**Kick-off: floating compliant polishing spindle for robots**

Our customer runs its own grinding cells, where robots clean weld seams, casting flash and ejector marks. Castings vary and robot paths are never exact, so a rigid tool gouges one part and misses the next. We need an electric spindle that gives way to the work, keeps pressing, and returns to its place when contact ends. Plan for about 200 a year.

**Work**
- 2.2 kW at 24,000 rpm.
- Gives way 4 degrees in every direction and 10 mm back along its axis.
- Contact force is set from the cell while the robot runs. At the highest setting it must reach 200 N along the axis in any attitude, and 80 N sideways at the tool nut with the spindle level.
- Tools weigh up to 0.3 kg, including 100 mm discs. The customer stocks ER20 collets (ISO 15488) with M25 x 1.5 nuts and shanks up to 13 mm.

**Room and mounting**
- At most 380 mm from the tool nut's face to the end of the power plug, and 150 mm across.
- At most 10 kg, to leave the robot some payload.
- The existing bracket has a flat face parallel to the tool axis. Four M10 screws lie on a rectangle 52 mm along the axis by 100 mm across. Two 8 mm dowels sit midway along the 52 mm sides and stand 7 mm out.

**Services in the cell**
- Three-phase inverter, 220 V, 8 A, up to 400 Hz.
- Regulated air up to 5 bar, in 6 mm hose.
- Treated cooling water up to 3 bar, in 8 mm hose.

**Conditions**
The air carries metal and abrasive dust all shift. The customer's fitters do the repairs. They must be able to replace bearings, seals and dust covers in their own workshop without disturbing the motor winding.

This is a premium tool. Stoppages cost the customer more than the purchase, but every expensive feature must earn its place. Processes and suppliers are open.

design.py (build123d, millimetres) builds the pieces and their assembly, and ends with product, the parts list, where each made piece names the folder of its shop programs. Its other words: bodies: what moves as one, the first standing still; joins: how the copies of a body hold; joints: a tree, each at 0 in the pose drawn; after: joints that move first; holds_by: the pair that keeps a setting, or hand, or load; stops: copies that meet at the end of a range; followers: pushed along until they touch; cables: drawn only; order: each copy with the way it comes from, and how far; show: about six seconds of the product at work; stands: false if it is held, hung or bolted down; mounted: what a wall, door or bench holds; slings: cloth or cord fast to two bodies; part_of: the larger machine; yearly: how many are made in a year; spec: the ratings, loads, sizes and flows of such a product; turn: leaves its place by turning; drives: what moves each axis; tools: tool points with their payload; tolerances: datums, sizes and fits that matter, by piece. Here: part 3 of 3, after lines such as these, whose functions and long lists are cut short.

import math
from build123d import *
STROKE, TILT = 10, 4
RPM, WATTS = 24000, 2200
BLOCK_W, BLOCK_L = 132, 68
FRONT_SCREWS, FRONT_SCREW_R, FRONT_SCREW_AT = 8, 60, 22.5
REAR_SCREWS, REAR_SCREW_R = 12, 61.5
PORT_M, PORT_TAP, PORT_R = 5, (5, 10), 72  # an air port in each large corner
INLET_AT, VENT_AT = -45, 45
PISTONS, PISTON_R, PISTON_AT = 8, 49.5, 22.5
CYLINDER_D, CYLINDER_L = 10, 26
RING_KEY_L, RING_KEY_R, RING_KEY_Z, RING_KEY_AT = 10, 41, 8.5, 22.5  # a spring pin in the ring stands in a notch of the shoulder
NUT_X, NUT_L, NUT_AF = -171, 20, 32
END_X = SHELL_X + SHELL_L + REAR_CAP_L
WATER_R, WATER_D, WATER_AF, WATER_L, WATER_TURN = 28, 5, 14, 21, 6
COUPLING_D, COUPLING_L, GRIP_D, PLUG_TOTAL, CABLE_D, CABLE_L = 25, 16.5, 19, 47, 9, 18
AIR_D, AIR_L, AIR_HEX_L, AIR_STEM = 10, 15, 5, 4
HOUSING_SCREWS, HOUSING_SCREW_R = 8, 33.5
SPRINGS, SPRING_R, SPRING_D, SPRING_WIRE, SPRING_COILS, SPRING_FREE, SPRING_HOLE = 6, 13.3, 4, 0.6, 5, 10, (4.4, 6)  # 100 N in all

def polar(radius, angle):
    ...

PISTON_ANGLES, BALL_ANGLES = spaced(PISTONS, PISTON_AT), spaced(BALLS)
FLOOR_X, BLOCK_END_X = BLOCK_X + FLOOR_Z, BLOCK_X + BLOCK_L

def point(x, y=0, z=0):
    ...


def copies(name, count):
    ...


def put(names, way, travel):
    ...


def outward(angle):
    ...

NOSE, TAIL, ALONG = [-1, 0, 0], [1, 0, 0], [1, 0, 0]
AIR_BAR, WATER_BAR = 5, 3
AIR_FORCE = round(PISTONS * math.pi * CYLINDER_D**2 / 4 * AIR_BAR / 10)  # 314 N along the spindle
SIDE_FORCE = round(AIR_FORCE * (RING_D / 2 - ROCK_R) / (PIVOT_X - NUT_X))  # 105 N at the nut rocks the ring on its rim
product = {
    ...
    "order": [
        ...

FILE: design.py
        {"group": "rear seat", "steps": [
            {"put": ["Rear bearing seat-1"]},
            put("Seat dowel-1", TAIL, 15),
            put("Lead bush-1", TAIL, 30),
            put(copies("Preload spring", SPRINGS), NOSE, 40),
            put("Thrust ring-1", NOSE, 30),
            put("Earth lug-1", TAIL, 10),
            put("Earth washer-1", TAIL, 10),
            put("Earth screw-1", TAIL, 15)]},
        {"group": "rear cap", "steps": [
            {"put": ["Rear cap-1"]},
            put("Socket O-ring-1", TAIL, 5),
            put(["Power socket-1", *copies("Water fitting", 2)], TAIL, 15),
            put(["Water O-ring-3", "Water O-ring-4", "Chamber O-ring-1"], NOSE, 5)]},
        {"group": "spindle", "steps": [
            {"put": ["Cooling jacket-1"]},
            put("Jacket O-ring-1", NOSE, 20),
            put("Jacket O-ring-2", TAIL, 10),
            put("Shell-1", TAIL, 190),  # a fixture clocks its notch to the water ports
            put(["Stator-1", "Stator winding-1"], NOSE, 160),  # its leads are drawn through their hole ahead of it
            put("Front bearing housing-1", NOSE, 30),
            put(copies("Housing screw", HOUSING_SCREWS), NOSE, 25),
            put("@rotating stack", NOSE, 200),
            put("Nose cap-1", NOSE, 70),  # tightened in a split clamp round its nose
            put(["Water O-ring-1", "Water O-ring-2"], TAIL, 15),
            put("@rear seat", TAIL, 40),
            put(copies("Seat screw", 4), TAIL, 25),
            put("@rear cap", TAIL, 10),
            put(copies("Cap washer", 4), TAIL, 30),
            put(copies("Cap screw", 4), TAIL, 50)]},
        {"group": "floating ring", "steps": [  # it lies flat, so that the greased balls stay in their pockets
            {"put": ["Floating ring-1"]},
            put("Ring key-1", outward(RING_KEY_AT), 12),
            *[put(f"Guide ball-{k + 1}", outward(a), 10) for k, a in enumerate(BALL_ANGLES)]]},
        *[{"group": f"piston {k}", "steps": [{"put": [f"Piston-{k}"]}, put(f"Piston seal-{k}", TAIL, 6)]} for k in range(1, PISTONS + 1)],
        {"put": ["Housing block-1"]},
        put("Cross plug-1", outward(INLET_AT), 6),
        put("Cross plug-2", outward(VENT_AT), 6),
        *[put(f"@piston {k}", NOSE, 55) for k in range(1, PISTONS + 1)],
        put(copies("Piston bush", PISTONS), NOSE, 45),
        put("Buffer ring-1", NOSE, 40),
        put("Guide sleeve-1", NOSE, 40),
        put("Sleeve key-1", NOSE, 12),
        put(["Inner gallery O-ring-1", "Outer gallery O-ring-1"], TAIL, 5),
        put(["Air fitting-1", "Breather-1"], TAIL, 10),
        put("Tilt stop ring-1", TAIL, 10),
        put("Rear cover-1", TAIL, 20),
        put(copies("Rear cover screw", REAR_SCREWS), TAIL, 25),
        put("@floating ring", NOSE, 30),  # with the block's front face up; the limit ring then shuts the balls in
        put("Limit ring-1", NOSE, 15),
        put("Home buffer-1", NOSE, 15),
        put("Front cover-1", NOSE, 15),
        put(copies("Front cover screw", FRONT_SCREWS), NOSE, 20),
        put("@spindle", NOSE, 215),  # until its shoulder seats, with the notch on the ring's key
        put("Lock ring-1", NOSE, 145),  # 35 N m by a tube key; the balls hold the floating ring against it
        put("Front diaphragm-1", NOSE, 130),
        put("Collar band-1", NOSE, 120),
        put("Front retaining ring-1", NOSE, 130),  # by a strap wrench, until its shoulder seats
        put("Rear diaphragm-1", TAIL, 110),
        put("Collar band-2", TAIL, 110),
        put("Rear retaining ring-1", TAIL, 110),
        put("Collet-1", NOSE, 30),
        put("Collet nut-1", NOSE, 25),
        put("Power plug-1", TAIL, 25),
    ],
    "show": [
        {"move": {"spin": 720, "float.slide": STROKE}, "seconds": 1},
        {"move": {"spin": 1440, "float.slide": STROKE / 2}, "seconds": 0.7},
        {"move": {"spin": 2160, "float.turn": TILT}, "seconds": 0.8},
        {"move": {"spin": 2880, "float.turn": 0, "lean": TILT}, "seconds": 0.8},
        {"move": {"spin": 3600, "float.turn": -TILT, "lean": 0}, "seconds": 0.8},
        {"move": {"spin": 4320, "float.turn": 0, "lean": -TILT}, "seconds": 0.8},
        {"move": {"spin": 5040, "lean": 0}, "seconds": 0.6},
        {"move": {"spin": 5760, "float.slide": 0}, "seconds": 0.6},
    ],
    "stands": False,
    "mounted": ["Housing block-1"],
    "part_of": "industrial robot in a grinding cell",
    "spec": {
        "grams": 8500, "size": [END_X + PLUG_TOTAL - NUT_X, BLOCK_W, BLOCK_W], "volts": 220, "watts": WATTS, "rpm": RPM,
        "mates": [["Housing block-1", "M10"], ["Shaft-1", "M25x1.5"]],
        "loads": [{"on": "Collet nut-1", "newtons": SIDE_FORCE, "way": [0, 0, 1], "at": point(NUT_X)},
                  {"on": "Collet nut-1", "newtons": AIR_FORCE, "way": TAIL, "at": point(NUT_X)},
                  {"in": "Housing block-1", "bar": AIR_BAR}, {"in": "Shell-1", "bar": WATER_BAR}],
        "flows": [{"of": "water", "bar": WATER_BAR, "in": point(END_X + WATER_L - 2, 0, -WATER_R), "out": point(END_X + WATER_L - 2, 0, WATER_R), "bore": 2.5},
                  {"of": "air", "bar": AIR_BAR, "in": point(BLOCK_END_X + AIR_L - 2, *polar(PORT_R, INLET_AT)),
                   "out": point(FLOOR_X + CYLINDER_L - 3, *polar(PISTON_R, PISTON_ANGLES[3])), "bore": 1.5}],
    },
}
